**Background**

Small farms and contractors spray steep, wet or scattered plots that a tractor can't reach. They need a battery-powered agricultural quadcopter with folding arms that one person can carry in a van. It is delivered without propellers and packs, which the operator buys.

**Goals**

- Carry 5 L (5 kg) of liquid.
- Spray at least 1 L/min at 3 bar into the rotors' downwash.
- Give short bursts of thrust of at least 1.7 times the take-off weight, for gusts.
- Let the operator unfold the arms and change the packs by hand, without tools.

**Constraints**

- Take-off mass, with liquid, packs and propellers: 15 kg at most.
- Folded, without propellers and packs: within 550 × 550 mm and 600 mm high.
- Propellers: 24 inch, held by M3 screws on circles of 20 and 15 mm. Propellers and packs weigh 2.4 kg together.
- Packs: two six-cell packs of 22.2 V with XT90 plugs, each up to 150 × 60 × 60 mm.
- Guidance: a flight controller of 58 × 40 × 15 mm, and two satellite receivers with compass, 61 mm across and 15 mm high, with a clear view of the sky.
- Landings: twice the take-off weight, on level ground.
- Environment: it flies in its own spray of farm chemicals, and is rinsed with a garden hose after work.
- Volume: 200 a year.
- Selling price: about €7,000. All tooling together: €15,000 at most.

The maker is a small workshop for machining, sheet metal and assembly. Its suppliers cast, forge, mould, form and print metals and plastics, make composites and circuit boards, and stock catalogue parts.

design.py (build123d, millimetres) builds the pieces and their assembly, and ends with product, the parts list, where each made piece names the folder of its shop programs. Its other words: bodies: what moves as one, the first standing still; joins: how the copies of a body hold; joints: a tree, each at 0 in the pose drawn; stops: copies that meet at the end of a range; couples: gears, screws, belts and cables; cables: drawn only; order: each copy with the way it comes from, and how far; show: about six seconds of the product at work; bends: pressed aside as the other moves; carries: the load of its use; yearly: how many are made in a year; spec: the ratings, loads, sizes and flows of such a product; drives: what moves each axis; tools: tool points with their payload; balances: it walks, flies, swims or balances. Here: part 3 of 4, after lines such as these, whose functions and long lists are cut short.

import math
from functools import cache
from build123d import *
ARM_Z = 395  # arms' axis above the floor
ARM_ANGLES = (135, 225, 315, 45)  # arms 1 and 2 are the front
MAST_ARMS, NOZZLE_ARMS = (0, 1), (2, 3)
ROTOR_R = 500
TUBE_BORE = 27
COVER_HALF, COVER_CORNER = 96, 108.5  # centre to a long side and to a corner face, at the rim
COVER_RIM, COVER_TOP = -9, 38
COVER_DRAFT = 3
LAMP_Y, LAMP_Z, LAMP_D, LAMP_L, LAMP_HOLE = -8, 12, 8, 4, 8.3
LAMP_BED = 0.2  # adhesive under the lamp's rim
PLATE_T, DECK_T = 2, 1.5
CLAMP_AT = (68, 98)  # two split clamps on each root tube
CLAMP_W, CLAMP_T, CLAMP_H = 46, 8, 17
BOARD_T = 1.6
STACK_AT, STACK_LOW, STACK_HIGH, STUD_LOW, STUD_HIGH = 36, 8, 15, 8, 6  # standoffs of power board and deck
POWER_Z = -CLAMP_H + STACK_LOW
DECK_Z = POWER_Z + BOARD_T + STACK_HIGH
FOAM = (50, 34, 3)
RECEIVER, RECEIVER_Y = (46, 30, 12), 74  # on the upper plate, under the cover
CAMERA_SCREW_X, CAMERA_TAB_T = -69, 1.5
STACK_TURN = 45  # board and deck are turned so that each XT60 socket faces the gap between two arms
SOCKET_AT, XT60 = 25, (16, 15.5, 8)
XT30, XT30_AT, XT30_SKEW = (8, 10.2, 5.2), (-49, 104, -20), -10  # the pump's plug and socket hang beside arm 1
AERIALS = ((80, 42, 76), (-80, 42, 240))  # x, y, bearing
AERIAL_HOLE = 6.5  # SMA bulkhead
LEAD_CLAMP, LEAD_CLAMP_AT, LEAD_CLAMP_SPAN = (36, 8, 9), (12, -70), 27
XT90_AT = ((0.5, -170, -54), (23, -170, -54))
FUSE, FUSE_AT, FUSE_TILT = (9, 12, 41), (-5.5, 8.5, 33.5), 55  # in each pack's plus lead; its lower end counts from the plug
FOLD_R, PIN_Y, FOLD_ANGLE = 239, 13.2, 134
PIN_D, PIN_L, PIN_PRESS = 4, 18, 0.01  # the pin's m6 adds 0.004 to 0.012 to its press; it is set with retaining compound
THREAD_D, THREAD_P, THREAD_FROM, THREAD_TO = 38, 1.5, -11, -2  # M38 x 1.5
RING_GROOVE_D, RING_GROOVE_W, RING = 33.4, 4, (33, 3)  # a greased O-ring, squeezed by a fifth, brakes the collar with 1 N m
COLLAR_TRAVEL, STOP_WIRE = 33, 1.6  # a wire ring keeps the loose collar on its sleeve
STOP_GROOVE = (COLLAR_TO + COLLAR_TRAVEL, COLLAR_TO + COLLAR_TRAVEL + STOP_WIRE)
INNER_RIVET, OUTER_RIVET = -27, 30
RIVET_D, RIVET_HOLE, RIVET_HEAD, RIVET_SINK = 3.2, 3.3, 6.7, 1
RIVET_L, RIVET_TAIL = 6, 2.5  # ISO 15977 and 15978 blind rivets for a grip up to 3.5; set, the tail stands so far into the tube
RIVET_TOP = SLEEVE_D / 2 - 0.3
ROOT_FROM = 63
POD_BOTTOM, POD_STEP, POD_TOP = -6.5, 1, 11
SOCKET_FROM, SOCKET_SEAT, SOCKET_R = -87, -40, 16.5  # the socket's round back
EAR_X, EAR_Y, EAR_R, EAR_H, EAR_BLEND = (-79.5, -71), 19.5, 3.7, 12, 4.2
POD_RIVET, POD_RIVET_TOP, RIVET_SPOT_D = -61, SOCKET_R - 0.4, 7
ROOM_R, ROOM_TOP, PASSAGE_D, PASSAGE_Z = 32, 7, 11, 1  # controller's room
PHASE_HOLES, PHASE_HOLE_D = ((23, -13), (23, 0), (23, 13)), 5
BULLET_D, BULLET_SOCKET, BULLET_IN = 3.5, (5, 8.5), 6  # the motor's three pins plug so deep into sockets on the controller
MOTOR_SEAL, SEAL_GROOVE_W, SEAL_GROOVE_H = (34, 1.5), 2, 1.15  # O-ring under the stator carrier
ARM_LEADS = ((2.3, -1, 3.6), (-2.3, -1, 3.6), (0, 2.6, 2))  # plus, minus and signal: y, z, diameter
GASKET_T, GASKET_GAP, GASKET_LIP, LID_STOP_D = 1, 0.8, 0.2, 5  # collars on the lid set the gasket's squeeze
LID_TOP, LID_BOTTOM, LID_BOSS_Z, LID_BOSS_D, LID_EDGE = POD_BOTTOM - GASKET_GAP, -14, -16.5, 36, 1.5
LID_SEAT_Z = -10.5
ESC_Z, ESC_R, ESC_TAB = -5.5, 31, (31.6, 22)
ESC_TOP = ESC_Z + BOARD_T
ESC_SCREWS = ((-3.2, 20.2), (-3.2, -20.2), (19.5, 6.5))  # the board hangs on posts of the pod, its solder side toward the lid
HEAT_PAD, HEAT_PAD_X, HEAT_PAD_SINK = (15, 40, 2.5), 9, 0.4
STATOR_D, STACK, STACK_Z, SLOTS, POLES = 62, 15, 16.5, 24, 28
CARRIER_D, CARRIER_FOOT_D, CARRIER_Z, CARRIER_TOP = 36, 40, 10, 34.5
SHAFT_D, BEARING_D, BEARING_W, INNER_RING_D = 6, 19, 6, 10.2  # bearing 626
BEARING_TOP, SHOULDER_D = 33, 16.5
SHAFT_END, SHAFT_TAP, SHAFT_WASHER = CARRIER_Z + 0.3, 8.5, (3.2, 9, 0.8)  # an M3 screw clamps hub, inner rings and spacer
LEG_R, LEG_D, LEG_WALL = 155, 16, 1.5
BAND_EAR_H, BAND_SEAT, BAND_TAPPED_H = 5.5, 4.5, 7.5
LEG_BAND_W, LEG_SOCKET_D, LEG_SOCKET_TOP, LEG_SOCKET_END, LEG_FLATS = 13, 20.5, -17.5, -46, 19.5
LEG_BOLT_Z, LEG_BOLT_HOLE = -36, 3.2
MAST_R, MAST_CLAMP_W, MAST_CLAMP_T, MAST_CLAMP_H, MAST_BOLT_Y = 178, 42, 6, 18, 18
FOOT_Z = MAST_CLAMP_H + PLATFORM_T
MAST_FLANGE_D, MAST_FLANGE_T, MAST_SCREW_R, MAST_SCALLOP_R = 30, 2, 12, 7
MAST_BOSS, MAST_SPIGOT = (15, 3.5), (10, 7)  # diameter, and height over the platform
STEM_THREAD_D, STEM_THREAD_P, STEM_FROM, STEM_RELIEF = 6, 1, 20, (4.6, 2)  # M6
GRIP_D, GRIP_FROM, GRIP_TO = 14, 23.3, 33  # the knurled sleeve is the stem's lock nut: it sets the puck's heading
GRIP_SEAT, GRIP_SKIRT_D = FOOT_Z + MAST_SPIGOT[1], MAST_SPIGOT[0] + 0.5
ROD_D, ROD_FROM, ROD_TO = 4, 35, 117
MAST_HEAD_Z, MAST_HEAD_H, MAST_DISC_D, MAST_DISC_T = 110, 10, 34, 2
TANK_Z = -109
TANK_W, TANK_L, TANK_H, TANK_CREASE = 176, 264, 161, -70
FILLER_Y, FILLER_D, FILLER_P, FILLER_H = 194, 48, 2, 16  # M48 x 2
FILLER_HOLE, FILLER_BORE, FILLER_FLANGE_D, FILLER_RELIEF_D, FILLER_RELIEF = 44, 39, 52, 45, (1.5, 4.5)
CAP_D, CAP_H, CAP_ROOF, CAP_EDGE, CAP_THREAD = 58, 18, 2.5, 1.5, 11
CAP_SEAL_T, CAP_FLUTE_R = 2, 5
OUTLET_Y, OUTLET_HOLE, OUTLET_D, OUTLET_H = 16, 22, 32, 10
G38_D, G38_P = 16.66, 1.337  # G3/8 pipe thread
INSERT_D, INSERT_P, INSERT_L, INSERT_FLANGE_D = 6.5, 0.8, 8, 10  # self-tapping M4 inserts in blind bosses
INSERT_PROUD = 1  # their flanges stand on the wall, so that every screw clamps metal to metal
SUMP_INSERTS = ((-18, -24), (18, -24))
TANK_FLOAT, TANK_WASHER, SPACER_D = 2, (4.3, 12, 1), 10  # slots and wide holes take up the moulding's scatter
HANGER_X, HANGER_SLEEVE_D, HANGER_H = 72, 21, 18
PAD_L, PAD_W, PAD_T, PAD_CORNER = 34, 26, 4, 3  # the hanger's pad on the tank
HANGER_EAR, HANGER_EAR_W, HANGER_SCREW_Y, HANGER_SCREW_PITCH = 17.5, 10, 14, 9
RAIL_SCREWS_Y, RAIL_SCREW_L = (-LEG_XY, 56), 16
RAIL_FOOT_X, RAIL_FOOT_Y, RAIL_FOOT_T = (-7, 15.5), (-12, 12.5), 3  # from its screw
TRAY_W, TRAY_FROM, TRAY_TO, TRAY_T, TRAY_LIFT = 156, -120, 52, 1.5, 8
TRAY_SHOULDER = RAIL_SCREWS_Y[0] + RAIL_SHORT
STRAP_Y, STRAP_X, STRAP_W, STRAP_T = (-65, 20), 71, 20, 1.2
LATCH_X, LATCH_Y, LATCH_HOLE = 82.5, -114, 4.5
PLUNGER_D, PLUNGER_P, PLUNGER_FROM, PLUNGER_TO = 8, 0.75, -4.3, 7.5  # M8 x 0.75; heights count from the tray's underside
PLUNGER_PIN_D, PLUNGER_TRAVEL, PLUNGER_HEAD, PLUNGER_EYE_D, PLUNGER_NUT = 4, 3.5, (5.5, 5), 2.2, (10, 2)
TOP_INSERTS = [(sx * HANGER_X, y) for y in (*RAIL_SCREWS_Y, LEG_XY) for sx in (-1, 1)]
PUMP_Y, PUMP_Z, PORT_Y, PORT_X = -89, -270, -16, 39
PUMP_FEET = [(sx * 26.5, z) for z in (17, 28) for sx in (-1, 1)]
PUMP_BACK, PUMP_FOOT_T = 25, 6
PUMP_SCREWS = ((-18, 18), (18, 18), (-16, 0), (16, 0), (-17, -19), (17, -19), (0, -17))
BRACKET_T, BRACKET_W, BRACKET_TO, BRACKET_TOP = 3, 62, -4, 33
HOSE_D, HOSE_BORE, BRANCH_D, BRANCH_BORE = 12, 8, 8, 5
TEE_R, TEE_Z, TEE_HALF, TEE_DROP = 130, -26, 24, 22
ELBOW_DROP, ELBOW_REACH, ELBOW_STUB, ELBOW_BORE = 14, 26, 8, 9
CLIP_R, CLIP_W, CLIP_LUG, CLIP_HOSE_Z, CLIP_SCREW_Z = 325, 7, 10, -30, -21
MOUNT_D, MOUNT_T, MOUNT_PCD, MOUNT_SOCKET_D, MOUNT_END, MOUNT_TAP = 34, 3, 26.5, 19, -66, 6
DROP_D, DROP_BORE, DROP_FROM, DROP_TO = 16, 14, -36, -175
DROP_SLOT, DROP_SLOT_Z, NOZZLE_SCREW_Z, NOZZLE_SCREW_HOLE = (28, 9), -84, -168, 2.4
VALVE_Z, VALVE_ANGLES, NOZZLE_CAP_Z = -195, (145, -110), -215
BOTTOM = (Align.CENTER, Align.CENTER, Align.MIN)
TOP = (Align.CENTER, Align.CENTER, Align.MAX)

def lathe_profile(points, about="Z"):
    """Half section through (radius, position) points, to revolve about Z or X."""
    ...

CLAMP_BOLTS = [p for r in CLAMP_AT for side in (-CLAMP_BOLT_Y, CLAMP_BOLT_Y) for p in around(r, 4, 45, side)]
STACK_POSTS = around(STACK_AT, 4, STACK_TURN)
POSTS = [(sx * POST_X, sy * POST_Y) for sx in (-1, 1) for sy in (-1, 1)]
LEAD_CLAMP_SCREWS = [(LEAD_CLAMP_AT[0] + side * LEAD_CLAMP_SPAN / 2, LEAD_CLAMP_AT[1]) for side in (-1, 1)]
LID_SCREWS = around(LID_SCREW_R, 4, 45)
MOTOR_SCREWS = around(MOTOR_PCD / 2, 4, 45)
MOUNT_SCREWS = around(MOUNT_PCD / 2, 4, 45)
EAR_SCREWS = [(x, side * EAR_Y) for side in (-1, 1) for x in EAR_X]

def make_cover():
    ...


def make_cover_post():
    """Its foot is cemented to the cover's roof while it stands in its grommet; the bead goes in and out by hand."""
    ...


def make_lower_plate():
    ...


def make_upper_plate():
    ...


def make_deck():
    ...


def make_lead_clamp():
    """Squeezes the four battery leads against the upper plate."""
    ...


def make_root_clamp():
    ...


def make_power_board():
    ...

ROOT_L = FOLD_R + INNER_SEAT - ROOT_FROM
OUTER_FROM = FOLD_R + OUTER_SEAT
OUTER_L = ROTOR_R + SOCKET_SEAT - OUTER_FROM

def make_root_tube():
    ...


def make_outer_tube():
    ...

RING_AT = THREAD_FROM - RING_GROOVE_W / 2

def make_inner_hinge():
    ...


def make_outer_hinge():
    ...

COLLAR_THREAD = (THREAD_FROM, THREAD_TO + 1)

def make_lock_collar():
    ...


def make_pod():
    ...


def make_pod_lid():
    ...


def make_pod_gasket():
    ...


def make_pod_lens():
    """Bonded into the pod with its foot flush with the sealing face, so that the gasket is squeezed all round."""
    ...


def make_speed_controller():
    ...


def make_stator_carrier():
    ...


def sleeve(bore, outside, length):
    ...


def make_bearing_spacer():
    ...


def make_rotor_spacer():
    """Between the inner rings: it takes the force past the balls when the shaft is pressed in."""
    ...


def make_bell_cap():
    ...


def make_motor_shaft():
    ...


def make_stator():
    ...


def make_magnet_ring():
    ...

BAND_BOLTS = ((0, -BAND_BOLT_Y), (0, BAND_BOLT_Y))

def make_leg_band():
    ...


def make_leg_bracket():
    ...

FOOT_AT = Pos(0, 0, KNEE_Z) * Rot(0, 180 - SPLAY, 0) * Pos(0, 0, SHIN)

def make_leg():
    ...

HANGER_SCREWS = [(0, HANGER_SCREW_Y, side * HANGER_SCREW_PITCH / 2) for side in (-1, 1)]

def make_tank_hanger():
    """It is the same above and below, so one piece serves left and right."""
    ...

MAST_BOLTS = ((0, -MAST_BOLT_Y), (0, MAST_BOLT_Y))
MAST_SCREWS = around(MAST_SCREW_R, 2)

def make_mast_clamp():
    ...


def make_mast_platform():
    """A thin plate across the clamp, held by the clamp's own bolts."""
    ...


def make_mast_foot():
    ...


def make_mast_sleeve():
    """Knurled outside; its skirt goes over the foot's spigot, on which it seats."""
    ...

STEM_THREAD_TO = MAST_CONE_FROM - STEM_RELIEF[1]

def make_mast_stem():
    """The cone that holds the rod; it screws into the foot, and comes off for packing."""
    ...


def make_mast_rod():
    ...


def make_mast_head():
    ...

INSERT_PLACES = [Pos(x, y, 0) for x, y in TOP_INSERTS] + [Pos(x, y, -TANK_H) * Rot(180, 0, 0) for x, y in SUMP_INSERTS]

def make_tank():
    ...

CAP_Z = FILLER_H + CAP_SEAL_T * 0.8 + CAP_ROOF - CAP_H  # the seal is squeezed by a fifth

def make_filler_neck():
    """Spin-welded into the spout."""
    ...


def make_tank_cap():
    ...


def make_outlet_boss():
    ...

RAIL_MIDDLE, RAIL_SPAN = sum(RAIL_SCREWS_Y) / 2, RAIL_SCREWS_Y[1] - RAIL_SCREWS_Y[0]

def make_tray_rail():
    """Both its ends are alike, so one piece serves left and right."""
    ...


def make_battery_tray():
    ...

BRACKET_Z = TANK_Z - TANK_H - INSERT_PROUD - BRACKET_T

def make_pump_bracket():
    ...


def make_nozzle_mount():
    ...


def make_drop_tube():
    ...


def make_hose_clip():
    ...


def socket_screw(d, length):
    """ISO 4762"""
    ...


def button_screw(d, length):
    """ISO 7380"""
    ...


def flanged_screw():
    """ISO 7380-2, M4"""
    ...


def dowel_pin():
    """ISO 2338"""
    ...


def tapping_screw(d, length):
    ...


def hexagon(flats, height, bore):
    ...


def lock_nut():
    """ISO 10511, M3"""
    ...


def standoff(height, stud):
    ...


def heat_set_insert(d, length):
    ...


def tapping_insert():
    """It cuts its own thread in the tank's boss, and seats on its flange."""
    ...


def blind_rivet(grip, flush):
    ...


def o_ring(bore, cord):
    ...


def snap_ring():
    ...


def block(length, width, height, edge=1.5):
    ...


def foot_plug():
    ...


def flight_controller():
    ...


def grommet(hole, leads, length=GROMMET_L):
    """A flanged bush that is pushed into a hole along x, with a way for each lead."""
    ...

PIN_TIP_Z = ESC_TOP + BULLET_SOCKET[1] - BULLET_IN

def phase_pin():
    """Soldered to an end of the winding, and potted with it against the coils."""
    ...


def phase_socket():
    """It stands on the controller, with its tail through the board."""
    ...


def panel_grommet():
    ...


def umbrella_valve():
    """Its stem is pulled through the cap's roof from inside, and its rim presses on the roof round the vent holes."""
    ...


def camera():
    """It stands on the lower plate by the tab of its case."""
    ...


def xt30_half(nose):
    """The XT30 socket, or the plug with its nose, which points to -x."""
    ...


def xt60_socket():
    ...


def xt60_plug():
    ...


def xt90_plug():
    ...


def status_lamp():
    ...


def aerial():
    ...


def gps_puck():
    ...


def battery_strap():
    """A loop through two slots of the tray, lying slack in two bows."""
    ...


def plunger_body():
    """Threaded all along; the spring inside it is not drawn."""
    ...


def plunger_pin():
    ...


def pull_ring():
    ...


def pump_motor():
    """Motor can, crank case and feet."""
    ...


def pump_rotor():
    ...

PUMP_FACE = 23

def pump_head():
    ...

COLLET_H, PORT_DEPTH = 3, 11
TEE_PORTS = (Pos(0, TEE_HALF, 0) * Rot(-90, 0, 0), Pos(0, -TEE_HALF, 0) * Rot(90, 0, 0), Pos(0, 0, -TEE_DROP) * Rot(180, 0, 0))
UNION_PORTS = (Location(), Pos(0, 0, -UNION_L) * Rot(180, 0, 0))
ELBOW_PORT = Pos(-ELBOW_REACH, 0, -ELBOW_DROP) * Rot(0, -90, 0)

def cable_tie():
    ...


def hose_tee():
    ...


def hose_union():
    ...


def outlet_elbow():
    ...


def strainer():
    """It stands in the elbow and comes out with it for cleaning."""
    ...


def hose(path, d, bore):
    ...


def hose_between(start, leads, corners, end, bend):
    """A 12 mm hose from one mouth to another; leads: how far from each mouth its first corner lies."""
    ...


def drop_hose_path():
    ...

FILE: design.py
def nozzle_body(angle):
    """Nozzle holder with its anti-drip valve, which points along angle."""
    with BuildPart() as body:
        revolve(lathe_profile([(0, DROP_TO + 22), (DROP_BORE / 2 - 0.05, DROP_TO + 22), (DROP_BORE / 2 - 0.05, DROP_TO), (10.5, DROP_TO), (10.5, DROP_TO - 3), (7.5, DROP_TO - 4),
                               (7.5, NOZZLE_CAP_Z + 5), (9.5, NOZZLE_CAP_Z + 4), (9.5, NOZZLE_CAP_Z - 10), (0, NOZZLE_CAP_Z - 10)]), axis=Axis.Z)
        with Locations(Pos(0, 0, VALVE_Z) * Rot(0, 0, angle) * Rot(0, 90, 0)):
            Cylinder(9, 13, align=BOTTOM)
            with Locations((0, 0, 12)):
                Cylinder(12.5, 13, align=BOTTOM)
                with PolarLocations(12.5, 6):
                    Box(3, 2.5, 13, align=BOTTOM)
                Cylinder(7.5, 23, align=BOTTOM)
            with Locations((0, 0, 35)):
                Hole(2.5, 3)
        with Locations((0, 0, DROP_TO + 22)):
            CounterBoreHole(2, BRANCH_D / 2, 10)
        with Locations(Pos(0, -3.2, NOZZLE_SCREW_Z) * Rot(90, 0, 0)):
            Cylinder(0.85, 5, align=BOTTOM, mode=Mode.SUBTRACT)
    return body.part


def nozzle_cap():
    with BuildPart() as cap:
        revolve(lathe_profile([(9.5, 0), (13, 0), (13, -12), (10, -14), (10, -20), (5, -20), (5, -12), (9.5, -12)]), axis=Axis.Z)
        with Locations((0, 0, -2)):  # finger wings
            with GridLocations(26.5, 0, 2, 1):
                Box(7, 3, 18, align=TOP)
        with PolarLocations(13, 10, 18):
            Cylinder(1, 10, align=TOP)
    return cap.part


def fan_tip():
    with BuildPart() as tip:
        revolve(lathe_profile([(2, -10), (9, -10), (9, -12), (5, -12), (5, -21), (3, -23), (0.6, -23), (0.6, -21), (2, -19)]), axis=Axis.Z)
        with Locations((0, 0, -23)):
            Box(0.8, 12, 3, mode=Mode.SUBTRACT)
    return tip.part


# ================================================================ places

HUB = Pos(0, 0, ARM_Z)
ARMS = [HUB * Rot(0, 0, angle) for angle in ARM_ANGLES]
POWER = HUB * Rot(0, 0, STACK_TURN)
FOLDS = [arm * Pos(FOLD_R, 0, 0) for arm in ARMS]
PODS = [arm * Pos(ROTOR_R, 0, 0) for arm in ARMS]
LEGS = [arm * Pos(LEG_R, 0, 0) for arm in ARMS]
MASTS = [ARMS[i] * Pos(MAST_R, 0, 0) for i in MAST_ARMS]
DROPS = [PODS[i] for i in NOZZLE_ARMS]
CLIPS = [ARMS[i] * Pos(CLIP_R, 0, 0) for i in NOZZLE_ARMS]
FLIP = Rot(180, 0, 0)
TANK = HUB * Pos(0, 0, TANK_Z)
FLANGES = TANK * Pos(0, 0, INSERT_PROUD)
PADS = FLANGES * Pos(0, 0, PAD_T)
RAILS = [PADS * Pos(side * HANGER_X, RAIL_MIDDLE, 0) * Rot(0, 0, 90 - side * 90) for side in (-1, 1)]
TRAY = PADS * Pos(0, 0, TRAY_LIFT)
LATCH = TRAY * Pos(LATCH_X, LATCH_Y, 0)
PUMP = HUB * Pos(0, PUMP_Y, PUMP_Z)
BRACKET = HUB * Pos(0, 0, BRACKET_Z)
OUTLET = TANK * Pos(0, OUTLET_Y, -TANK_H)
ELBOW = OUTLET * Pos(0, 0, -OUTLET_H)
TEE = ARMS[2] * Pos(TEE_R, 0, TEE_Z)
PUMP_PORTS = [PUMP * Pos(side * PORT_X, PORT_Y, 0) * Rot(0, side * 90, 0) for side in (-1, 1)]
HANGERS = [Pos(leg.position) * Pos(0, 0, TANK_Z + INSERT_PROUD + PAD_T / 2) * Rot(0, 180 * (leg.position.X > 0), 0) * Rot(180 * (leg.position.Y > 0), 0, 0) for leg in LEGS]
SOCKETS = [arm * Rot(0, 0, STACK_TURN) * Pos(SOCKET_AT + XT60[0], 0, POWER_Z + BOARD_T + XT60[2] / 2) for arm in ARMS]
BATTERY_PLUGS = [HUB * Pos(*p) for p in XT90_AT]
PACK_FUSES = [p * Pos(*FUSE_AT) * Rot(-FUSE_TILT, 0, 0) for p in BATTERY_PLUGS]
PUMP_LINK = HUB * Pos(*XT30_AT) * Rot(0, 0, 180 + XT30_SKEW)
PUCKS = [Pos(mast.position) * Pos(0, 0, MAST_HEAD_Z + MAST_HEAD_H) for mast in MASTS]
AERIAL_PLACES = [HUB * Pos(x, y, -CLAMP_H - PLATE_T) * Rot(0, 0, bearing) for x, y, bearing in AERIALS]
LAMP = HUB * Pos(COVER_HALF - (LAMP_Z - COVER_RIM) * math.tan(math.radians(COVER_DRAFT)), LAMP_Y, LAMP_Z) * Rot(0, 90 - COVER_DRAFT, 0) * Pos(0, 0, LAMP_BED)
UNION = Location(Plane(drop_hose_path() @ 1 - (drop_hose_path() % 1) * PORT_DEPTH, z_dir=-(drop_hose_path() % 1)))
CONTROLLER_Z = DECK_Z + DECK_T + FOAM[2]
SUCTION_WAY = (ELBOW * ELBOW_PORT, (80, 67), [], PUMP_PORTS[0], 58)
RISER_WAY = (PUMP_PORTS[1], (73, 22), [(122, -70, ARM_Z - 165)], TEE * TEE_PORTS[2], 68)


def at(place, x=0, y=0, z=0):
    return [round(v, 3) for v in (place * Pos(x, y, z)).position]


def way(place, x=0, y=0, z=0):
    return [round(v, 6) for v in (place * Pos(x, y, z)).position - place.position]


def spots(points, z):
    return [Pos(x, y, z) for x, y in points]


if __name__ == "__main__":
    root_clamp, root_tube, outer_tube, post = make_root_clamp(), make_root_tube(), make_outer_tube(), make_cover_post()
    inner_hinge, outer_hinge, collar = make_inner_hinge(), make_outer_hinge(), make_lock_collar()
    pod, lid, gasket, lens, esc = make_pod(), make_pod_lid(), make_pod_gasket(), make_pod_lens(), make_speed_controller()
    carrier, stator, magnets, bell, shaft = make_stator_carrier(), make_stator(), make_magnet_ring(), make_bell_cap(), make_motor_shaft()
    bearing_spacer, rotor_spacer = make_bearing_spacer(), make_rotor_spacer()
    leg_band, leg_bracket, leg, hanger = make_leg_band(), make_leg_bracket(), make_leg(), make_tank_hanger()
    mast_clamp, platform, mast_foot, mast_sleeve = make_mast_clamp(), make_mast_platform(), make_mast_foot(), make_mast_sleeve()
    stem, rod, mast_head, rail = make_mast_stem(), make_mast_rod(), make_mast_head(), make_tray_rail()
    mount, drop_tube, clip = make_nozzle_mount(), make_drop_tube(), make_hose_clip()
    screw, tapper, tube, insert = cache(socket_screw), cache(tapping_screw), cache(sleeve), cache(heat_set_insert)
    nut, ring, plug, puck, strap, whip = lock_nut(), o_ring(*RING), foot_plug(), gps_puck(), battery_strap(), aerial()
    dowel, button, hex_nut, cover_grommet = dowel_pin(), cache(button_screw), cache(hexagon), panel_grommet()
    flush_rivet, dome_rivet = blind_rivet(RIVET_TOP - TUBE_BORE / 2, True), blind_rivet(POD_RIVET_TOP - TUBE_BORE / 2, False)
    low_standoff, high_standoff, heat_pad = standoff(STACK_LOW, STUD_LOW), standoff(STACK_HIGH, STUD_HIGH), block(*HEAT_PAD, edge=2)
    socket, xt60, xt90, pack_fuse = xt60_socket(), xt60_plug(), xt90_plug(), block(*FUSE)
    drop_hose, union, cap, tip = hose(drop_hose_path(), BRANCH_D, BRANCH_BORE), hose_union(), nozzle_cap(), fan_tip()
    tube_grommet, pod_grommet = grommet(TUBE_BORE, ARM_LEADS), grommet(PASSAGE_D, ARM_LEADS)
    phase_grommet, motor_seal = grommet(PHASE_HOLE_D, [(0, 0, BULLET_D)], POD_TOP - ROOM_TOP), o_ring(*MOTOR_SEAL)
    bullet, bullet_socket, tank_insert, rail_screw = phase_pin(), phase_socket(), tapping_insert(), flanged_screw()
    pin, stop_ring = Cylinder(PIN_D / 2, PIN_L, align=BOTTOM), snap_ring()
    bearing_places = [p * Pos(0, 0, z) for p in PODS for z in (CARRIER_Z, BEARING_TOP - BEARING_W)]
    assembly = Compound(children=[
        HUB * Pos(0, 0, -CLAMP_H - PLATE_T) * make_lower_plate(),  # Lower plate-1
        HUB * Pos(0, 0, CLAMP_H) * make_upper_plate(),  # Upper plate-1
        *[a * Pos(r, 0, 0) * half * root_clamp for half in (FLIP, Location()) for a in ARMS for r in CLAMP_AT],  # Root clamp
        *[a * Pos(r, 0, 0) * half * Pos(0, 0, TUBE_BORE / 2) * dowel for half in (FLIP, Location()) for a in ARMS for r in CLAMP_AT],  # Clamp dowel
        *[HUB * p * screw(3, 45) for p in spots(CLAMP_BOLTS, CLAMP_H + PLATE_T)],  # Hub bolt
        *[HUB * p * FLIP * nut for p in spots(CLAMP_BOLTS + STACK_POSTS, -CLAMP_H - PLATE_T)],  # Hub nut
        HUB * make_cover(),  # Cover-1
        *[HUB * p * post for p in spots(POSTS, CLAMP_H + PLATE_T)],  # Cover post
        *[HUB * p * cover_grommet for p in spots(POSTS, CLAMP_H + PLATE_T)],  # Cover grommet
        HUB * Pos(*LEAD_CLAMP_AT, CLAMP_H) * make_lead_clamp(),  # Lead clamp-1
        *[HUB * p * insert(3, 6) for p in spots(LEAD_CLAMP_SCREWS, CLAMP_H)],  # Lead clamp insert
        *[HUB * p * screw(3, 8) for p in spots(LEAD_CLAMP_SCREWS, CLAMP_H + PLATE_T)],  # Lead clamp screw
        LAMP * status_lamp(),  # Status lamp-1
        *[HUB * p * low_standoff for p in spots(STACK_POSTS, -CLAMP_H)],  # Board standoff
        POWER * Pos(0, 0, POWER_Z) * make_power_board(),  # Power board-1
        *[p * socket for p in SOCKETS],  # Motor socket
        *[p * xt60 for p in SOCKETS],  # Motor plug
        *[HUB * p * high_standoff for p in spots(STACK_POSTS, POWER_Z + BOARD_T)],  # Deck standoff
        POWER * Pos(0, 0, DECK_Z) * make_deck(),  # Deck-1
        *[HUB * p * screw(3, 6) for p in spots(STACK_POSTS, DECK_Z + DECK_T)],  # Deck screw
        HUB * Pos(0, 0, DECK_Z + DECK_T) * block(*FOAM),  # Damping pad-1
        HUB * Pos(0, 0, CONTROLLER_Z) * flight_controller(),  # Flight controller-1
        HUB * Pos(0, RECEIVER_Y, CLAMP_H + PLATE_T) * block(*RECEIVER),  # Receiver-1
        HUB * Pos(0, 0, -CLAMP_H) * camera(),  # Camera-1
        HUB * Pos(CAMERA_SCREW_X, 0, CAMERA_TAB_T - CLAMP_H) * screw(3, 10),  # Camera screw-1
        HUB * Pos(CAMERA_SCREW_X, 0, -CLAMP_H - PLATE_T) * FLIP * nut,  # Camera nut-1
        *[p * whip for p in AERIAL_PLACES],  # Aerial
        *[p * Pos(0, 0, PLATE_T) * n for n in [hexagon(8, 2, AERIAL_HOLE - 0.15)] for p in AERIAL_PLACES],  # Aerial nut
        *[p * xt90 for p in BATTERY_PLUGS],  # Battery plug
        *[p * pack_fuse for p in PACK_FUSES],  # Pack fuse
        PUMP_LINK * xt30_half(False),  # Pump socket-1
        PUMP_LINK * xt30_half(True),  # Pump plug-1
        *[a * Pos(ROOT_FROM, 0, 0) * root_tube for a in ARMS],  # Root tube
        *[a * Pos(ROOT_FROM, 0, 0) * tube_grommet for a in ARMS],  # Tube grommet
        *[f * inner_hinge for f in FOLDS],  # Inner hinge
        *[f * Pos(RING_AT, 0, 0) * Rot(0, 90, 0) * ring for f in FOLDS],  # Collar ring
        *[f * Pos(0, PIN_Y, -PIN_L / 2) * pin for f in FOLDS],  # Hinge pin
        *[f * outer_hinge for f in FOLDS],  # Outer hinge
        *[f * collar for f in FOLDS],  # Lock collar
        *[f * Pos(sum(STOP_GROOVE) / 2, 0, 0) * Rot(0, 90, 0) * stop_ring for f in FOLDS],  # Collar stop
        *[f * Pos(x, 0, RIVET_TOP) * flush_rivet for x in (INNER_RIVET, OUTER_RIVET) for f in FOLDS],  # Hinge rivet
        *[a * Pos(OUTER_FROM, 0, 0) * outer_tube for a in ARMS],  # Outer tube
        *[p * pod for p in PODS],  # Pod
        *[p * Pos(SOCKET_SEAT, 0, PASSAGE_Z) * pod_grommet for p in PODS],  # Pod grommet
        *[p * Pos(POD_RIVET, 0, POD_RIVET_TOP) * dome_rivet for p in PODS],  # Pod rivet
        *[p * s * screw(3, 16) for p in PODS for s in spots(EAR_SCREWS, EAR_H / 2)],  # Pod clamp screw
        *[p * Pos(0, 0, LID_BOTTOM) * lens for p in PODS],  # Pod lens
        *[p * Pos(0, 0, (POD_BOTTOM + LID_TOP - GASKET_T) / 2) * gasket for p in PODS],  # Pod gasket
        *[p * lid for p in PODS],  # Pod lid
        *[p * s * FLIP * screw(3, 10) for p in PODS for s in spots(LID_SCREWS, LID_SEAT_Z)],  # Lid screw
        *[p * Pos(HEAT_PAD_X, 0, LID_TOP - HEAT_PAD_SINK) * heat_pad for p in PODS],  # Heat pad
        *[p * Pos(0, 0, ESC_Z) * esc for p in PODS],  # Speed controller
        *[p * s * bullet_socket for p in PODS for s in spots(PHASE_HOLES, ESC_TOP)],  # Phase socket
        *[p * s * FLIP * button(2.5, 6) for p in PODS for s in spots(ESC_SCREWS, ESC_Z)],  # Controller screw
        *[p * s * Rot(0, -90, 0) * phase_grommet for p in PODS for s in spots(PHASE_HOLES, ROOM_TOP)],  # Phase grommet
        *[p * Pos(0, 0, CARRIER_Z - SEAL_GROOVE_H / 2) * motor_seal for p in PODS],  # Motor seal
        *[p * carrier for p in PODS],  # Stator carrier
        *[p * s * FLIP * screw(4, 10) for p in PODS for s in spots(MOTOR_SCREWS, ROOM_TOP)],  # Motor screw
        *[p * stator for p in PODS],  # Stator
        *[p * s * bullet for p in PODS for s in spots(PHASE_HOLES, PIN_TIP_Z)],  # Phase pin
        *[p * tube(INNER_RING_D + 0.1, BEARING_D, BEARING_W) for p in bearing_places],  # Bearing outer ring
        *[p * tube(SHAFT_D, INNER_RING_D, BEARING_W) for p in bearing_places],  # Bearing inner ring
        *[p * Pos(0, 0, CARRIER_Z + BEARING_W) * bearing_spacer for p in PODS],  # Bearing spacer
        *[p * Pos(0, 0, CARRIER_Z + BEARING_W) * rotor_spacer for p in PODS],  # Rotor spacer
        *[p * bell for p in PODS],  # Bell cap
        *[p * magnets for p in PODS],  # Magnet ring
        *[p * shaft for p in PODS],  # Motor shaft
        *[p * Pos(0, 0, CARRIER_Z - SHAFT_WASHER[2]) * tube(*SHAFT_WASHER) for p in PODS],  # Shaft washer
        *[p * Pos(0, 0, CARRIER_Z - SHAFT_WASHER[2]) * FLIP * screw(3, 8) for p in PODS],  # Shaft screw
        *[p * leg_bracket for p in LEGS],  # Leg bracket
        *[p * leg_band for p in LEGS],  # Leg band
        *[p * s * screw(3, 12) for p in LEGS for s in spots(BAND_BOLTS, BAND_SEAT)],  # Band screw
        *[p * leg for p in LEGS],  # Leg
        *[p * Pos(LEG_FLATS / 2, 0, LEG_BOLT_Z) * Rot(0, 90, 0) * screw(3, 25) for p in LEGS],  # Leg bolt
        *[p * Pos(-LEG_FLATS / 2, 0, LEG_BOLT_Z) * Rot(0, -90, 0) * nut for p in LEGS],  # Leg nut
        *[p * FOOT_AT * plug for p in LEGS],  # Foot
        *[p * hanger for p in HANGERS],  # Tank hanger
        *[p * Pos(-HANGER_EAR_W / 2, y, z) * Rot(0, -90, 0) * screw(3, 10) for p in HANGERS for _, y, z in HANGER_SCREWS],  # Hanger screw
        *[p * half * mast_clamp for p in MASTS for half in (FLIP, Location())],  # Mast clamp
        *[p * Pos(0, 0, MAST_CLAMP_H) * platform for p in MASTS],  # Mast platform
        *[p * s * screw(3, 45) for p in MASTS for s in spots(MAST_BOLTS, FOOT_Z)],  # Mast bolt
        *[p * s * FLIP * nut for p in MASTS for s in spots(MAST_BOLTS, -MAST_CLAMP_H)],  # Mast nut
        *[p * Pos(0, 0, FOOT_Z) * mast_foot for p in MASTS],  # Mast foot
        *[p * s * screw(2.5, 6) for p in MASTS for s in spots(MAST_SCREWS, FOOT_Z + MAST_FLANGE_T)],  # Foot screw
        *[p * s * FLIP * hex_nut(5, 2, 2.5) for p in MASTS for s in spots(MAST_SCREWS, MAST_CLAMP_H)],  # Foot nut
        *[p * mast_sleeve for p in MASTS],  # Mast sleeve
        *[p * stem for p in MASTS],  # Mast stem
        *[p * Pos(0, 0, ROD_FROM) * rod for p in MASTS],  # Mast rod
        *[p * Pos(0, 0, MAST_HEAD_Z) * mast_head for p in MASTS],  # Mast head
        *[p * puck for p in PUCKS],  # GPS puck
        TANK * make_tank(),  # Tank-1
        *[TANK * p * tank_insert for p in INSERT_PLACES],  # Tank insert
        TANK * Pos(0, FILLER_Y, 0) * make_filler_neck(),  # Filler neck-1
        TANK * Pos(0, FILLER_Y, CAP_Z) * make_tank_cap(),  # Tank cap-1
        TANK * Pos(0, FILLER_Y, CAP_Z + CAP_H - CAP_ROOF) * umbrella_valve(),  # Vent valve-1
        TANK * Pos(0, FILLER_Y, FILLER_H - 0.2 * CAP_SEAL_T) * tube(FILLER_BORE, FILLER_D - 0.5, CAP_SEAL_T),  # Cap seal-1
        OUTLET * make_outlet_boss(),  # Outlet boss-1
        ELBOW * Pos(0, 0, ELBOW_STUB) * strainer(),  # Strainer-1

        ELBOW * outlet_elbow(),  # Outlet elbow-1
        *[p * rail for p in RAILS],  # Tray rail
        *[FLANGES * p * tube(4.3, SPACER_D, PAD_T) for p in spots(TOP_INSERTS[2:4], 0)],  # Rail spacer
        *[PADS * p * tube(*TANK_WASHER) for p in spots(TOP_INSERTS[4:], 0)],  # Tank washer
        *[PADS * p * rail_screw for p in spots(TOP_INSERTS[:4], RAIL_FOOT_T)],  # Rail screw
        *[PADS * p * screw(4, 12) for p in spots(TOP_INSERTS[4:], TANK_WASHER[2])],  # Tank screw
        TRAY * make_battery_tray(),  # Battery tray-1
        LATCH * plunger_body(),  # Plunger body-1
        LATCH * plunger_pin(),  # Plunger pin-1
        LATCH * pull_ring(),  # Pull ring-1
        *[LATCH * p * hex_nut(*PLUNGER_NUT, PLUNGER_D) for p in (Pos(0, 0, TRAY_T), FLIP)],  # Plunger nut
        *[TRAY * Pos(0, y, 0) * strap for y in STRAP_Y],  # Battery strap
        BRACKET * make_pump_bracket(),  # Pump bracket-1
        *[BRACKET * p * FLIP * screw(4, 10) for p in spots(SUMP_INSERTS, 0)],  # Bracket screw
        PUMP * pump_motor(),  # Pump motor-1
        PUMP * pump_rotor(),  # Pump rotor-1
        PUMP * pump_head(),  # Pump head-1
        *[PUMP * Pos(x, -PUMP_FACE, z) * Rot(90, 0, 0) * tapper(2.9, 4.5) for x, z in PUMP_SCREWS],  # Pump head screw
        *[PUMP * Pos(x, PUMP_BACK + BRACKET_T, z) * Rot(-90, 0, 0) * screw(3, 8) for x, z in PUMP_FEET],  # Pump screw
        hose_between(*SUCTION_WAY),  # Suction hose-1
        hose_between(*RISER_WAY),  # Riser hose-1
        TEE * hose_tee(),  # Tee-1
        ARMS[2] * Pos(TEE_R, 0, 0) * cable_tie(),  # Cable tie-1
        ELBOW * ELBOW_PORT * tube(HOSE_D, HOSE_D + 6, COLLET_H),  # Elbow collet-1
        TEE * TEE_PORTS[2] * tube(HOSE_D, HOSE_D + 6, COLLET_H),  # Tee inlet collet-1
        *[TEE * p * tube(BRANCH_D, BRANCH_D + 6, COLLET_H) for p in TEE_PORTS[:2]],  # Tee outlet collet
        *[d * UNION * p * tube(BRANCH_D, BRANCH_D + 6, COLLET_H) for d in DROPS for p in UNION_PORTS],  # Union collet
        *[p * clip for p in CLIPS],  # Hose clip
        *[p * Pos(0, -CLIP_LUG / 2, CLIP_SCREW_Z) * Rot(90, 0, 0) * tapper(2.2, 9.5) for p in CLIPS],  # Clip screw
        *[d * UNION * union for d in DROPS],  # Hose union
        *[d * drop_hose for d in DROPS],  # Drop hose
        *[d * Pos(0, 0, LID_BOSS_Z) * mount for d in DROPS],  # Nozzle mount
        *[d * s * FLIP * screw(3, 8) for d in DROPS for s in spots(MOUNT_SCREWS, LID_BOSS_Z - MOUNT_T)],  # Mount screw
        *[d * drop_tube for d in DROPS],  # Drop tube
        DROPS[0] * nozzle_body(VALVE_ANGLES[0]),  # Left nozzle body-1
        DROPS[1] * nozzle_body(VALVE_ANGLES[1]),  # Right nozzle body-1
        *[d * Pos(0, -DROP_D / 2, NOZZLE_SCREW_Z) * Rot(90, 0, 0) * tapper(2.2, 4.5) for d in DROPS],  # Nozzle screw
        *[Pos(d.position) * Pos(0, 0, NOZZLE_CAP_Z) * cap for d in DROPS],  # Nozzle cap
        *[Pos(d.position) * Pos(0, 0, NOZZLE_CAP_Z) * tip for d in DROPS],  # Fan tip
    ])


# ================================================================ product

UP, DOWN = [0, 0, 1], [0, 0, -1]
BLACK, CARBON, STEEL = "black anodised", "#26272b plastic", "stainless steel"
ALLOY, CFRP = "aluminium 6061-T6", "carbon fibre"


def made(name, material, finish, **more):
    return {name: {"folder": name.lower().replace(" ", "_"), "material": material, "finish": finish, **more}}


def unit(name, sold_as, material, finish, grams, **more):
    return {name: {"bought": sold_as, "material": material, "finish": finish, "grams": grams, **more}}


def standard(name, size, finish=STEEL):
    return {name: {"bought": size, "finish": finish}}


def thread(male, d, pitch, start, end):
    return {"male": male, "d": d, "pitch": pitch, "from": list(start), "to": list(end)}


def standoff_threads(height, stud):
    return [thread(True, 3, 0.5, (0, 0, -0.75), (0, 0, -stud)), thread(False, 3, 0.5, (0, 0, height), (0, 0, height - 6))]


PUMP_NAME = "DC motor diaphragm pump 24 V 40 W, 3 L/min, 4 bar, with pressure switch"
MOTOR_NAME = "frameless outrunner motor 6215, 24 slots, 28 magnets, 320 rpm/V, 22.2 V 60 A"
ELBOW_NAME, TEE_NAME = "push-in elbow G3/8 with O-ring, 12 mm tube, 10 bar", "push-in reducing tee 8-12-8 mm, 10 bar"
PLUNGER_NAME = "ring-pull index plunger M8x0.75, pin 4, travel 3.5, spring 4 to 10 N, stainless"
UNION_NAME, COLLET_BLUE = "push-in straight union, 8 mm tube, 10 bar", "#1860d0 plastic"
PIECES = {
    **made("Lower plate", ALLOY, BLACK), **made("Upper plate", ALLOY, BLACK), **made("Deck", ALLOY, BLACK),
    **made("Mast platform", ALLOY, BLACK), **made("Battery tray", ALLOY, BLACK),
    **unit("Root tube", f"roll-wrapped carbon tube 30 x 27, 3K twill, {ROOT_L} long", CFRP, CARBON, 34),
    **unit("Outer tube", f"roll-wrapped carbon tube 30 x 27, 3K twill, {OUTER_L} long", CFRP, CARBON, 43),
    **unit("Drop tube", f"roll-wrapped carbon tube 16 x 14, 3K twill, {DROP_FROM - DROP_TO} long", CFRP, CARBON, 10),
    **unit("Mast rod", f"pultruded carbon rod 4 mm, {ROD_TO - ROD_FROM} long", CFRP, CARBON, 1.6),
    **made("Cover", "ASA", "#0a86c4 plastic"), **made("Cover post", "ASA", "black plastic"),
    **made("Root clamp", ALLOY, BLACK), **made("Lead clamp", "PA12", "black plastic"),
    **made("Inner hinge", ALLOY, BLACK, threads=[thread(True, THREAD_D, THREAD_P, (THREAD_FROM, 0, 0), (THREAD_TO, 0, 0))]),
    **made("Outer hinge", ALLOY, BLACK),
    **made("Lock collar", ALLOY, BLACK, threads=[thread(False, THREAD_D, THREAD_P, (COLLAR_THREAD[0], 0, 0), (COLLAR_THREAD[1], 0, 0))]),
    **made("Pod", ALLOY, BLACK), **made("Pod lid", ALLOY, BLACK),
    **made("Pod gasket", "rubber EPDM", "black rubber"), **made("Pod lens", "acrylic", "#e8eaee plastic"),
    **made("Speed controller", "FR4", "green plastic"), **made("Power board", "FR4", "black plastic"),
    **made("Stator carrier", ALLOY, "aluminium"), **made("Bearing spacer", ALLOY, "aluminium"), **made("Rotor spacer", ALLOY, "aluminium"),
    **made("Bell cap", ALLOY, BLACK), **made("Motor shaft", "stainless steel 420", STEEL),
    **made("Leg bracket", ALLOY, BLACK), **made("Leg band", ALLOY, BLACK), **made("Leg", "aluminium 6063-T6", BLACK), **made("Tank hanger", ALLOY, BLACK),
    **made("Mast clamp", ALLOY, BLACK), **made("Mast head", ALLOY, BLACK),
    **made("Mast foot", ALLOY, BLACK, threads=[thread(False, STEM_THREAD_D, STEM_THREAD_P, (0, 0, MAST_SPIGOT[1]), (0, 0, 0))]),
    **made("Mast sleeve", ALLOY, BLACK, threads=[thread(False, STEM_THREAD_D, STEM_THREAD_P, (0, 0, GRIP_SEAT), (0, 0, GRIP_TO))]),
    **made("Mast stem", ALLOY, BLACK, threads=[thread(True, STEM_THREAD_D, STEM_THREAD_P, (0, 0, STEM_FROM), (0, 0, STEM_THREAD_TO))]),
    **made("Tank", "HDPE", "#f2f4f8 plastic"),
    **made("Filler neck", "HDPE", "#f2f4f8 plastic", threads=[thread(True, FILLER_D, FILLER_P, (0, 0, FILLER_H), (0, 0, FILLER_RELIEF[1]))]),
    **made("Tank cap", "HDPE", "#f2f4f8 plastic", threads=[thread(False, FILLER_D, FILLER_P, (0, 0, 0), (0, 0, CAP_THREAD))]),
    **made("Outlet boss", "HDPE", "#f2f4f8 plastic"),
    **made("Tray rail", ALLOY, BLACK), **made("Pump bracket", "aluminium 5052-H32", BLACK),
    **made("Nozzle mount", ALLOY, BLACK), **made("Hose clip", "PA12", "black plastic"),
    # Screws in metal threads that have no locknut are set with medium threadlocker
    # The clamps on the carbon tubes are drawn up to 0.6 N m
    **standard("Hub bolt", "ISO4762 M3x45"), **standard("Hub nut", "ISO10511 M3"), **standard("Clamp dowel", "ISO2338 3x6"),
    **standard("Camera screw", "ISO4762 M3x10"), **standard("Camera nut", "ISO10511 M3"),
    **standard("Deck screw", "ISO4762 M3x6"),
    **standard("Lead clamp insert", "INSERT M3x6", "brass"), **standard("Lead clamp screw", "ISO4762 M3x8"),
    **standard("Motor seal", "ORING 34x1.5", "black rubber"), **standard("Collar ring", "ORING 33x3", "black rubber"),
    **standard("Pod clamp screw", "ISO4762 M3x16"), **standard("Lid screw", "ISO4762 M3x10"), **standard("Controller screw", "ISO7380 M2.5x6"),
    **standard("Motor screw", "ISO4762 M4x10"), **standard("Shaft screw", "ISO4762 M3x8"),
    # 626-2RS, rubber-sealed; balls, cage and seals are not drawn
    **standard("Bearing outer ring", "BEARING 626"), **standard("Bearing inner ring", "BEARING 626"),
    **standard("Band screw", "ISO4762 M3x12"), **standard("Leg bolt", "ISO4762 M3x25"), **standard("Leg nut", "ISO10511 M3"),
    **standard("Hanger screw", "ISO4762 M3x10"), **standard("Mast bolt", "ISO4762 M3x45"), **standard("Mast nut", "ISO10511 M3"),
    **standard("Foot screw", "ISO4762 M2.5x6"), **standard("Foot nut", "ISO4032 M2.5"),
    **standard("Tank screw", "ISO4762 M4x12"), **standard("Bracket screw", "ISO4762 M4x10"),
    **standard("Pump screw", "ISO4762 M3x8"), **standard("Mount screw", "ISO4762 M3x8"), **standard("Pump head screw", "TAPPING 2.9x4.5"),
    **standard("Clip screw", "TAPPING 2.2x9.5"), **standard("Nozzle screw", "TAPPING 2.2x4.5"),
    **unit("Hinge pin", "hardened dowel pin ISO 8734 4 x 18, stainless C1", "stainless steel 420", STEEL, 1.8),
    **unit("Hinge rivet", f"blind rivet {RIVET_D} x {RIVET_L}, countersunk, aluminium", "aluminium", "aluminium", 0.35, set=True),
    **unit("Pod rivet", f"blind rivet {RIVET_D} x {RIVET_L}, dome, aluminium", "aluminium", "aluminium", 0.4, set=True),
    **unit("Collar stop", "round wire snap ring for a 34 mm shaft, 1.6 mm wire", "spring steel", "blackened steel", 1.6, flexible=True),
    **unit("Shaft washer", "large washer ISO7093 M3, 9 x 0.8, stainless", "stainless steel", STEEL, 0.35),
    **unit("Rail screw", f"flanged button head screw ISO 7380-2 M4x{RAIL_SCREW_L}, stainless", "stainless steel", STEEL, 2.2, threads=[thread(True, 4, 0.7, (0, 0, 0), (0, 0, -RAIL_SCREW_L))]),
    **unit("Tank washer", "large washer ISO7093 M4, 12 x 1, stainless", "stainless steel", STEEL, 0.8),
    **unit("Tank insert", "flanged self-tapping insert for plastics M4, 6.5 x 0.8 outside, flange 10, 9 long", "brass", "brass", 1.6,
           threads=[thread(False, 4, 0.7, (0, 0, INSERT_PROUD), (0, 0, -INSERT_L)), thread(True, INSERT_D, -INSERT_P, (0, 0, 0), (0, 0, -INSERT_L))]),
    **unit("Cover grommet", "rubber grommet for a 12 mm hole, 12 x 8, 2 mm panel", "rubber", "black rubber", 0.9, flexible=True),
    **unit("Vent valve", "umbrella check valve 12 mm for a 2.5 mm hole, FKM, opens at 10 mbar", "rubber FKM", "black rubber", 0.2),
    **unit("Board standoff", "male-female hexagon standoff M3 x 8 + 8, 5.5 across flats, brass", "brass", "brass", 1.8, threads=standoff_threads(STACK_LOW, STUD_LOW)),
    **unit("Deck standoff", "male-female hexagon standoff M3 x 15 + 6, 5.5 across flats, brass", "brass", "brass", 3.3, threads=standoff_threads(STACK_HIGH, STUD_HIGH)),
    **unit("Rail spacer", "aluminium spacer 4.3 x 10 x 4", "aluminium", BLACK, 0.7),
    **unit("Plunger body", PLUNGER_NAME, "stainless steel", STEEL, 3.2, threads=[thread(True, PLUNGER_D, PLUNGER_P, (0, 0, PLUNGER_FROM), (0, 0, PLUNGER_TO))]),
    **unit("Plunger pin", PLUNGER_NAME, "stainless steel", STEEL, 2.3), **unit("Pull ring", PLUNGER_NAME, "stainless steel", STEEL, 0.5),
    **unit("Plunger nut", "thin panel nut M8x0.75, hexagon 10, 2 thick, brass", "brass", "nickel", 0.69,
           threads=[thread(False, PLUNGER_D, PLUNGER_P, (0, 0, 0), (0, 0, PLUNGER_NUT[1]))]),
    **unit("Foot", "ribbed end plug for tube dia. 16 x 1-2", "polyethylene", "black plastic", 1.2),
    **unit("Stator", MOTOR_NAME, "copper on silicon steel", "copper", 175),
    **unit("Magnet ring", MOTOR_NAME, "steel and NdFeB", "#1c1d20 paint", 90),
    **unit("Tube grommet", "slit multi-hole cable grommet for a 27 mm hole, leads 2 x 3.6 and 2 mm", "silicone", "black rubber", 4),
    **unit("Pod grommet", "slit multi-hole cable grommet for an 11 mm hole, leads 2 x 3.6 and 2 mm", "silicone", "black rubber", 0.7),
    **unit("Phase grommet", "cable grommet for a 5 mm hole, bore 3.5 mm", "silicone", "black rubber", 0.1),
    **unit("Phase pin", "3.5 mm bullet connector pin, gold-plated, 15 long, 60 A", "brass", "brass", 1.2),
    **unit("Phase socket", "3.5 mm bullet connector socket for boards, sprung, gold-plated, 60 A", "brass", "brass", 1),
    **unit("Heat pad", "thermal gap pad 15 x 40 x 2.5, 3 W/mK", "silicone", "grey rubber", 4.5),
    **unit("Motor socket", "XT60PW board socket, 60 A", "PA6", "#f0a22a plastic", 4),
    **unit("Motor plug", "XT60 cable plug with sheath, 60 A", "PA6", "#f0a22a plastic", 4.5),
    **unit("Battery plug", "XT90 cable plug with sheath, 90 A", "PA6", "#f0a22a plastic", 10),
    **unit("Pack fuse", "MIDI strip fuse 150 A, slow, 32 V DC, breaks 2000 A, soldered into the lead under glue-lined shrink sleeve", "PA6", "black plastic", 5),
    **unit("Pump socket", "XT30 cable socket, 15 A", "PA6", "#f0a22a plastic", 1), **unit("Pump plug", "XT30 cable plug, 15 A", "PA6", "#f0a22a plastic", 1),
    **unit("Camera", "splash-proof pilot's camera with M12 lens, 5 V 1 W", "ABS", "black plastic", 9),
    **unit("Flight controller", "agricultural flight controller with IMU and barometer, 5 V 3 W", "aluminium", "aluminium", 55),
    **unit("Damping pad", "double-sided damping foam pad 50 x 34 x 3", "foam", "dark grey rubber", 1),
    **unit("Receiver", "2.4 GHz radio receiver with telemetry and video link, 5 V 1 W", "ABS", "black plastic", 15),
    **unit("Aerial", "2.4 GHz whip aerial on an SMA bulkhead", "TPE", "black plastic", 9, threads=[thread(True, 6.35, 0.706, (0, 0, 0), (0, 0, 7))]),
    **unit("Aerial nut", "SMA panel nut 1/4-36", "brass", "brass", 0.4, threads=[thread(False, 6.35, 0.706, (0, 0, 0), (0, 0, 2))]),
    **unit("Status lamp", "8 mm panel LED lamp, addressable RGB, three leads, 5 V 0.1 W", "PC", "#dfe8f0 plastic", 2),
    **unit("GPS puck", "GNSS receiver with compass, 5 V 0.3 W", "ASA", "#eeeef6 plastic", 36),
    **unit("Battery strap", "hook-and-loop battery strap, 20 mm webbing", "fabric", "#18181a rubber", 7, flexible=True),
    **unit("Cap seal", "flat sealing ring 39 x 47.5 x 2, EPDM", "rubber EPDM", "black rubber", 1.4),
    **unit("Strainer", "push-in tank outlet strainer, 50 mesh, barbed 9 mm stem", "HDPE", "white plastic", 1),
    **unit("Pump motor", PUMP_NAME, "steel and PA6", "#2a2b2f plastic", 150,
           threads=[thread(False, 3, 0.5, (x, PUMP_BACK, z), (x, PUMP_BACK - PUMP_FOOT_T - 2, z)) for x, z in PUMP_FEET]),
    **unit("Pump rotor", PUMP_NAME, "copper on silicon steel", "copper", 85), **unit("Pump head", PUMP_NAME, "PP", "black plastic", 40),
    **unit("Outlet elbow", ELBOW_NAME, "acetal (POM)", "black plastic", 18, threads=[thread(True, G38_D, G38_P, (0, 0, 0), (0, 0, ELBOW_STUB))]),
    **unit("Tee", TEE_NAME, "acetal (POM)", "black plastic", 12), **unit("Hose union", UNION_NAME, "acetal (POM)", "black plastic", 6),
    **unit("Elbow collet", ELBOW_NAME, "acetal (POM)", COLLET_BLUE, 0.6), **unit("Tee inlet collet", TEE_NAME, "acetal (POM)", COLLET_BLUE, 0.6),
    **unit("Tee outlet collet", TEE_NAME, "acetal (POM)", COLLET_BLUE, 0.4), **unit("Union collet", UNION_NAME, "acetal (POM)", COLLET_BLUE, 0.4),
    **unit("Suction hose", "polyurethane hose 12 x 8, 240 long", "TPU", "#cfd8e6 plastic", 18, tube=HOSE_D),
    **unit("Riser hose", "polyurethane hose 12 x 8, 310 long", "TPU", "#cfd8e6 plastic", 23, tube=HOSE_D),
    **unit("Drop hose", "polyurethane hose 8 x 5, 145 long", "TPU", "#cfd8e6 plastic", 5, tube=BRANCH_D),
    **unit("Cable tie", "cable tie 3.6 x 150", "PA6", "black plastic", 0.7, flexible=True),
    **unit("Left nozzle body", "spray nozzle holder with anti-drip diaphragm valve, 8 mm inlet, valve to the left", "PP", "black plastic", 19),
    **unit("Right nozzle body", "spray nozzle holder with anti-drip diaphragm valve, 8 mm inlet, valve to the right", "PP", "black plastic", 19),
    **unit("Nozzle cap", "quick-fit nozzle cap", "PP", "#10c8a0 plastic", 5),
    **unit("Fan tip", "flat fan spray tip 110-015, 0.6 L/min at 3 bar", "acetal (POM)", "#e0c070 plastic", 2),
}


def copies(name, index, each=1):
    """The copies of a piece that belong to one arm, leg or mast."""
    return [f"{name}-{index * each + k + 1}" for k in range(each)]


def first(name, count):
    return copies(name, 0, count)


def of(index, *names):
    return [f"{name}-{index + 1}" for name in names]


NOZZLE_BODIES = ("Left nozzle body-1", "Right nozzle body-1")


def arm_body(i):
    parts = of(i, "Outer hinge", "Collar stop", "Outer tube", "Pod", "Pod grommet", "Pod rivet", "Pod lens", "Pod gasket", "Pod lid", "Heat pad", "Speed controller",
               "Motor seal", "Stator carrier", "Stator", "Bearing spacer") + of(i + 4, "Hinge rivet")
    for name, each in (("Pod clamp screw", 4), ("Lid screw", 4), ("Controller screw", 3), ("Motor screw", 4), ("Bearing outer ring", 2),
                       ("Phase grommet", 3), ("Phase pin", 3), ("Phase socket", 3)):
        parts += copies(name, i, each)
    if i in NOZZLE_ARMS:
        n = NOZZLE_ARMS.index(i)
        parts += of(n, "Hose clip", "Clip screw", "Hose union", "Drop hose", "Nozzle mount", "Drop tube", "Nozzle screw", "Nozzle cap", "Fan tip")
        parts += copies("Mount screw", n, 4) + copies("Union collet", n, 2) + [NOZZLE_BODIES[n]]
    return parts


BODIES, JOINTS, STOPS, COUPLES, DRIVES = {"frame": []}, [], [], [], []
COLLAR_TURNS = 360 * COLLAR_TRAVEL / THREAD_P
for i in range(4):
    arm, n = f"arm {i + 1}", i + 1
    BODIES[arm] = arm_body(i)
    BODIES[f"collar {n}"] = of(i, "Lock collar")
    BODIES[f"rotor {n}"] = of(i, "Bell cap", "Magnet ring", "Motor shaft", "Rotor spacer", "Shaft washer", "Shaft screw") + copies("Bearing inner ring", i, 2)
    # The collar holds an arm straight; once it is off, the arm swings freely to its stop.
    JOINTS += [
        {"name": f"fold {n}", "type": "hinge", "on": "frame", "moves": arm, "at": at(FOLDS[i], y=PIN_Y), "axis": UP, "range": [0, FOLD_ANGLE],
         "after": {f"lock {n}.turn": COLLAR_TURNS}, "holds_by": of(i, "Lock collar", "Inner hinge")},
        {"name": f"lock {n}", "type": "turn-slide", "on": arm, "moves": f"collar {n}", "at": at(FOLDS[i]), "axis": way(FOLDS[i], x=1),
         "range": [0, COLLAR_TRAVEL]},
        {"name": f"rotor {n}", "type": "hinge", "on": arm, "moves": f"rotor {n}", "at": at(PODS[i], z=STACK_Z), "axis": DOWN if i % 2 else UP}]
    STOPS += [{"joint": f"fold {n}", "at": angle, "between": of(i, "Outer hinge", "Inner hinge")} for angle in (0, FOLD_ANGLE)]
    STOPS += [{"joint": f"lock {n}.slide", "at": travel, "between": of(i, "Lock collar", other)} for travel, other in ((0, "Outer hinge"), (COLLAR_TRAVEL, "Collar stop"))]
    # The collar is a union nut on the outer arm. The inner half's thread leads it for its first six turns only; then it is slid back by hand
    COUPLES.append({"follows": f"lock {n}.slide", "drive": f"lock {n}.turn", "ratio": THREAD_P / 360, "between": of(i, "Lock collar", "Inner hinge")})
    # 320 rpm/V is 0.030 N m/A: 1.2 N m at 40 A for good, 1.8 N m at 60 A, 7100 rpm unloaded on 22.2 V
    DRIVES.append({"joint": f"rotor {n}", "by": of(i, "Stator", "Magnet ring"), "rated": 1.2, "peak": 1.8, "speed": 42600, "brake": False})
BODIES["pump rotor"] = ["Pump rotor-1"]
JOINTS.append({"name": "pump", "type": "hinge", "on": "frame", "moves": "pump rotor", "at": at(PUMP), "axis": UP})
DRIVES.append({"joint": "pump", "by": ["Pump motor-1", "Pump rotor-1"], "rated": 0.1, "peak": 0.25, "speed": 18000, "brake": False})
# The ring lifts the plunger out of the right rail's foot; then the tray is drawn out by its loops, with the packs strapped on it
BODIES["tray"] = ["Battery tray-1", "Plunger body-1", *first("Plunger nut", 2), *first("Battery strap", 2)]
BODIES["plunger"] = ["Plunger pin-1", "Pull ring-1"]
TRAY_TRAVEL = round(TRAY_TO - TRAY_SHOULDER)
JOINTS += [
    {"name": "tray", "type": "slide", "on": "frame", "moves": "tray", "at": at(TRAY, y=RAIL_MIDDLE), "axis": [0, -1, 0], "range": [0, TRAY_TRAVEL],
     "comes_out": True, "after": {"latch": PLUNGER_TRAVEL}, "holds_by": ["Plunger pin-1", "Tray rail-2"]},
    {"name": "latch", "type": "slide", "on": "tray", "moves": "plunger", "at": at(LATCH), "axis": UP, "range": [0, PLUNGER_TRAVEL]}]
STOPS += [{"joint": "tray", "at": 0, "between": ["Battery tray-1", "Tray rail-2"]}, {"joint": "latch", "at": 0, "between": ["Plunger pin-1", "Plunger body-1"]}]

JOINS = [
    ["Status lamp-1", "Cover-1", "glue"], ["Strainer-1", "Outlet elbow-1", "press"],
    ["Outlet boss-1", "Tank-1", "weld"], ["Filler neck-1", "Tank-1", "weld"],  # spin welds
    ["Vent valve-1", "Tank cap-1", "snap"],
    ["Pump plug-1", "Pump socket-1", "press"],  # held by its sprung contacts
    ["Cable tie-1", "Root tube-3", "tie"], ["Cable tie-1", "Tee-1", "tie"],
    # Double-sided adhesive tape, which peels off for a change
    ["Damping pad-1", "Deck-1", "glue"], ["Flight controller-1", "Damping pad-1", "glue"], ["Receiver-1", "Upper plate-1", "glue"],
    # Hoses are held by the teeth of their collets and by the pump's union nuts, and sealed by the fittings' own rings
    ["Suction hose-1", "Outlet elbow-1", "press"], ["Suction hose-1", "Pump head-1", "press"],
    ["Riser hose-1", "Pump head-1", "press"], ["Riser hose-1", "Tee-1", "press"],
    ["Elbow collet-1", "Suction hose-1", "press"], ["Tee inlet collet-1", "Riser hose-1", "press"],
    ["Pull ring-1", "Plunger pin-1", "linked"],
    *[[c, "Lead clamp-1", "press"] for c in first("Lead clamp insert", 2)],  # knurled, and melted into their holes
    *[[*of(i, "Clamp dowel", "Root clamp"), "press"] for i in range(16)],
]
for i in range(4):
    JOINS += [[*of(i, a, b), how] for a, b, how in (
        ("Motor plug", "Motor socket", "press"),  # held by its sprung contacts
        ("Foot", "Leg", "press"),  # held by ribs that bend over in the tube
        ("Inner hinge", "Root tube", "glue"), ("Outer hinge", "Outer tube", "glue"), ("Hinge pin", "Inner hinge", "press"),
        ("Pod", "Outer tube", "clamp"), ("Pod lens", "Pod", "glue"), ("Stator", "Stator carrier", "glue"), ("Magnet ring", "Bell cap", "glue"),
        ("Motor shaft", "Bell cap", "press"), ("Tank hanger", "Leg", "clamp"), ("Leg bracket", "Root tube", "clamp"),
        ("Leg band", "Root tube", "clamp"), ("Tube grommet", "Root tube", "press"), ("Pod grommet", "Pod", "press"),
        ("Cover post", "Cover grommet", "snap"))]
    JOINS += [[*of(i, "Cover grommet"), "Upper plate-1", "snap"], [*of(i, "Cover post"), "Cover-1", "glue"], [*of(i, "Motor socket"), "Power board-1", "solder"]]
    JOINS += [[c, *of(i, "Root tube"), "clamp"] for c in copies("Root clamp", i, 2) + copies("Root clamp", i + 4, 2)]
    JOINS += [[c, *of(i, "Pod"), "press"] for c in copies("Phase grommet", i, 3)]
    JOINS += [[c, *of(i, "Stator"), "solder"] for c in copies("Phase pin", i, 3)]
    JOINS += [[c, *of(i, "Speed controller"), "solder"] for c in copies("Phase socket", i, 3)]
    JOINS += [[*of(k, "Phase pin", "Phase socket"), "press"] for k in range(3 * i, 3 * i + 3)]  # held by their sprung contacts
    JOINS += [[c, *of(i, "Stator carrier"), "press"] for c in copies("Bearing outer ring", i, 2)]
    JOINS += [[c, *of(i, "Motor shaft"), "press"] for c in copies("Bearing inner ring", i, 2)]
for n in range(2):
    JOINS += [[*of(n, a, b), how] for a, b, how in (
        ("Mast rod", "Mast stem", "glue"), ("Mast head", "Mast rod", "glue"), ("GPS puck", "Mast head", "glue"),
        ("Drop tube", "Nozzle mount", "glue"))]
    JOINS += [[c, *of(MAST_ARMS[n], "Root tube"), "clamp"] for c in copies("Mast clamp", n, 2)]
    JOINS += [[*of(n, "Hose clip"), *of(NOZZLE_ARMS[n], "Outer tube"), "clamp"],
              [*of(n, "Drop hose", "Hose union"), "press"], [*of(n, "Drop hose"), NOZZLE_BODIES[n], "press"],  # push-in collets
              [*of(n, "Nozzle cap"), NOZZLE_BODIES[n], "press"]]  # a quarter-turn bayonet over the tip's washer


def put(parts, direction, travel):
    return {"put": parts, "from": direction, "travel": travel}


def group(name, steps):
    return {"group": name, "steps": steps}


def clamp_steps(halves, side):
    """Root clamps, each with its dowel pressed in first."""
    return [step for k in halves for step in (
        group(f"clamp {k + 1}", [{"put": of(k, "Root clamp")}, put(of(k, "Clamp dowel"), side, 10)]), put([f"@clamp {k + 1}"], UP, 25))]


def root_steps(i):
    """A root tube with its half of the hinge, laid on the dowels."""
    inward = way(ARMS[i], x=-1)
    return [group(f"root {i + 1}", [
        {"put": of(i, "Inner hinge")}, put(of(i, "Collar ring"), inward, 40), put(of(i, "Root tube"), inward, 40), put(of(i, "Hinge rivet"), UP, 12)]),
        put([f"@root {i + 1}"], UP, 40)]
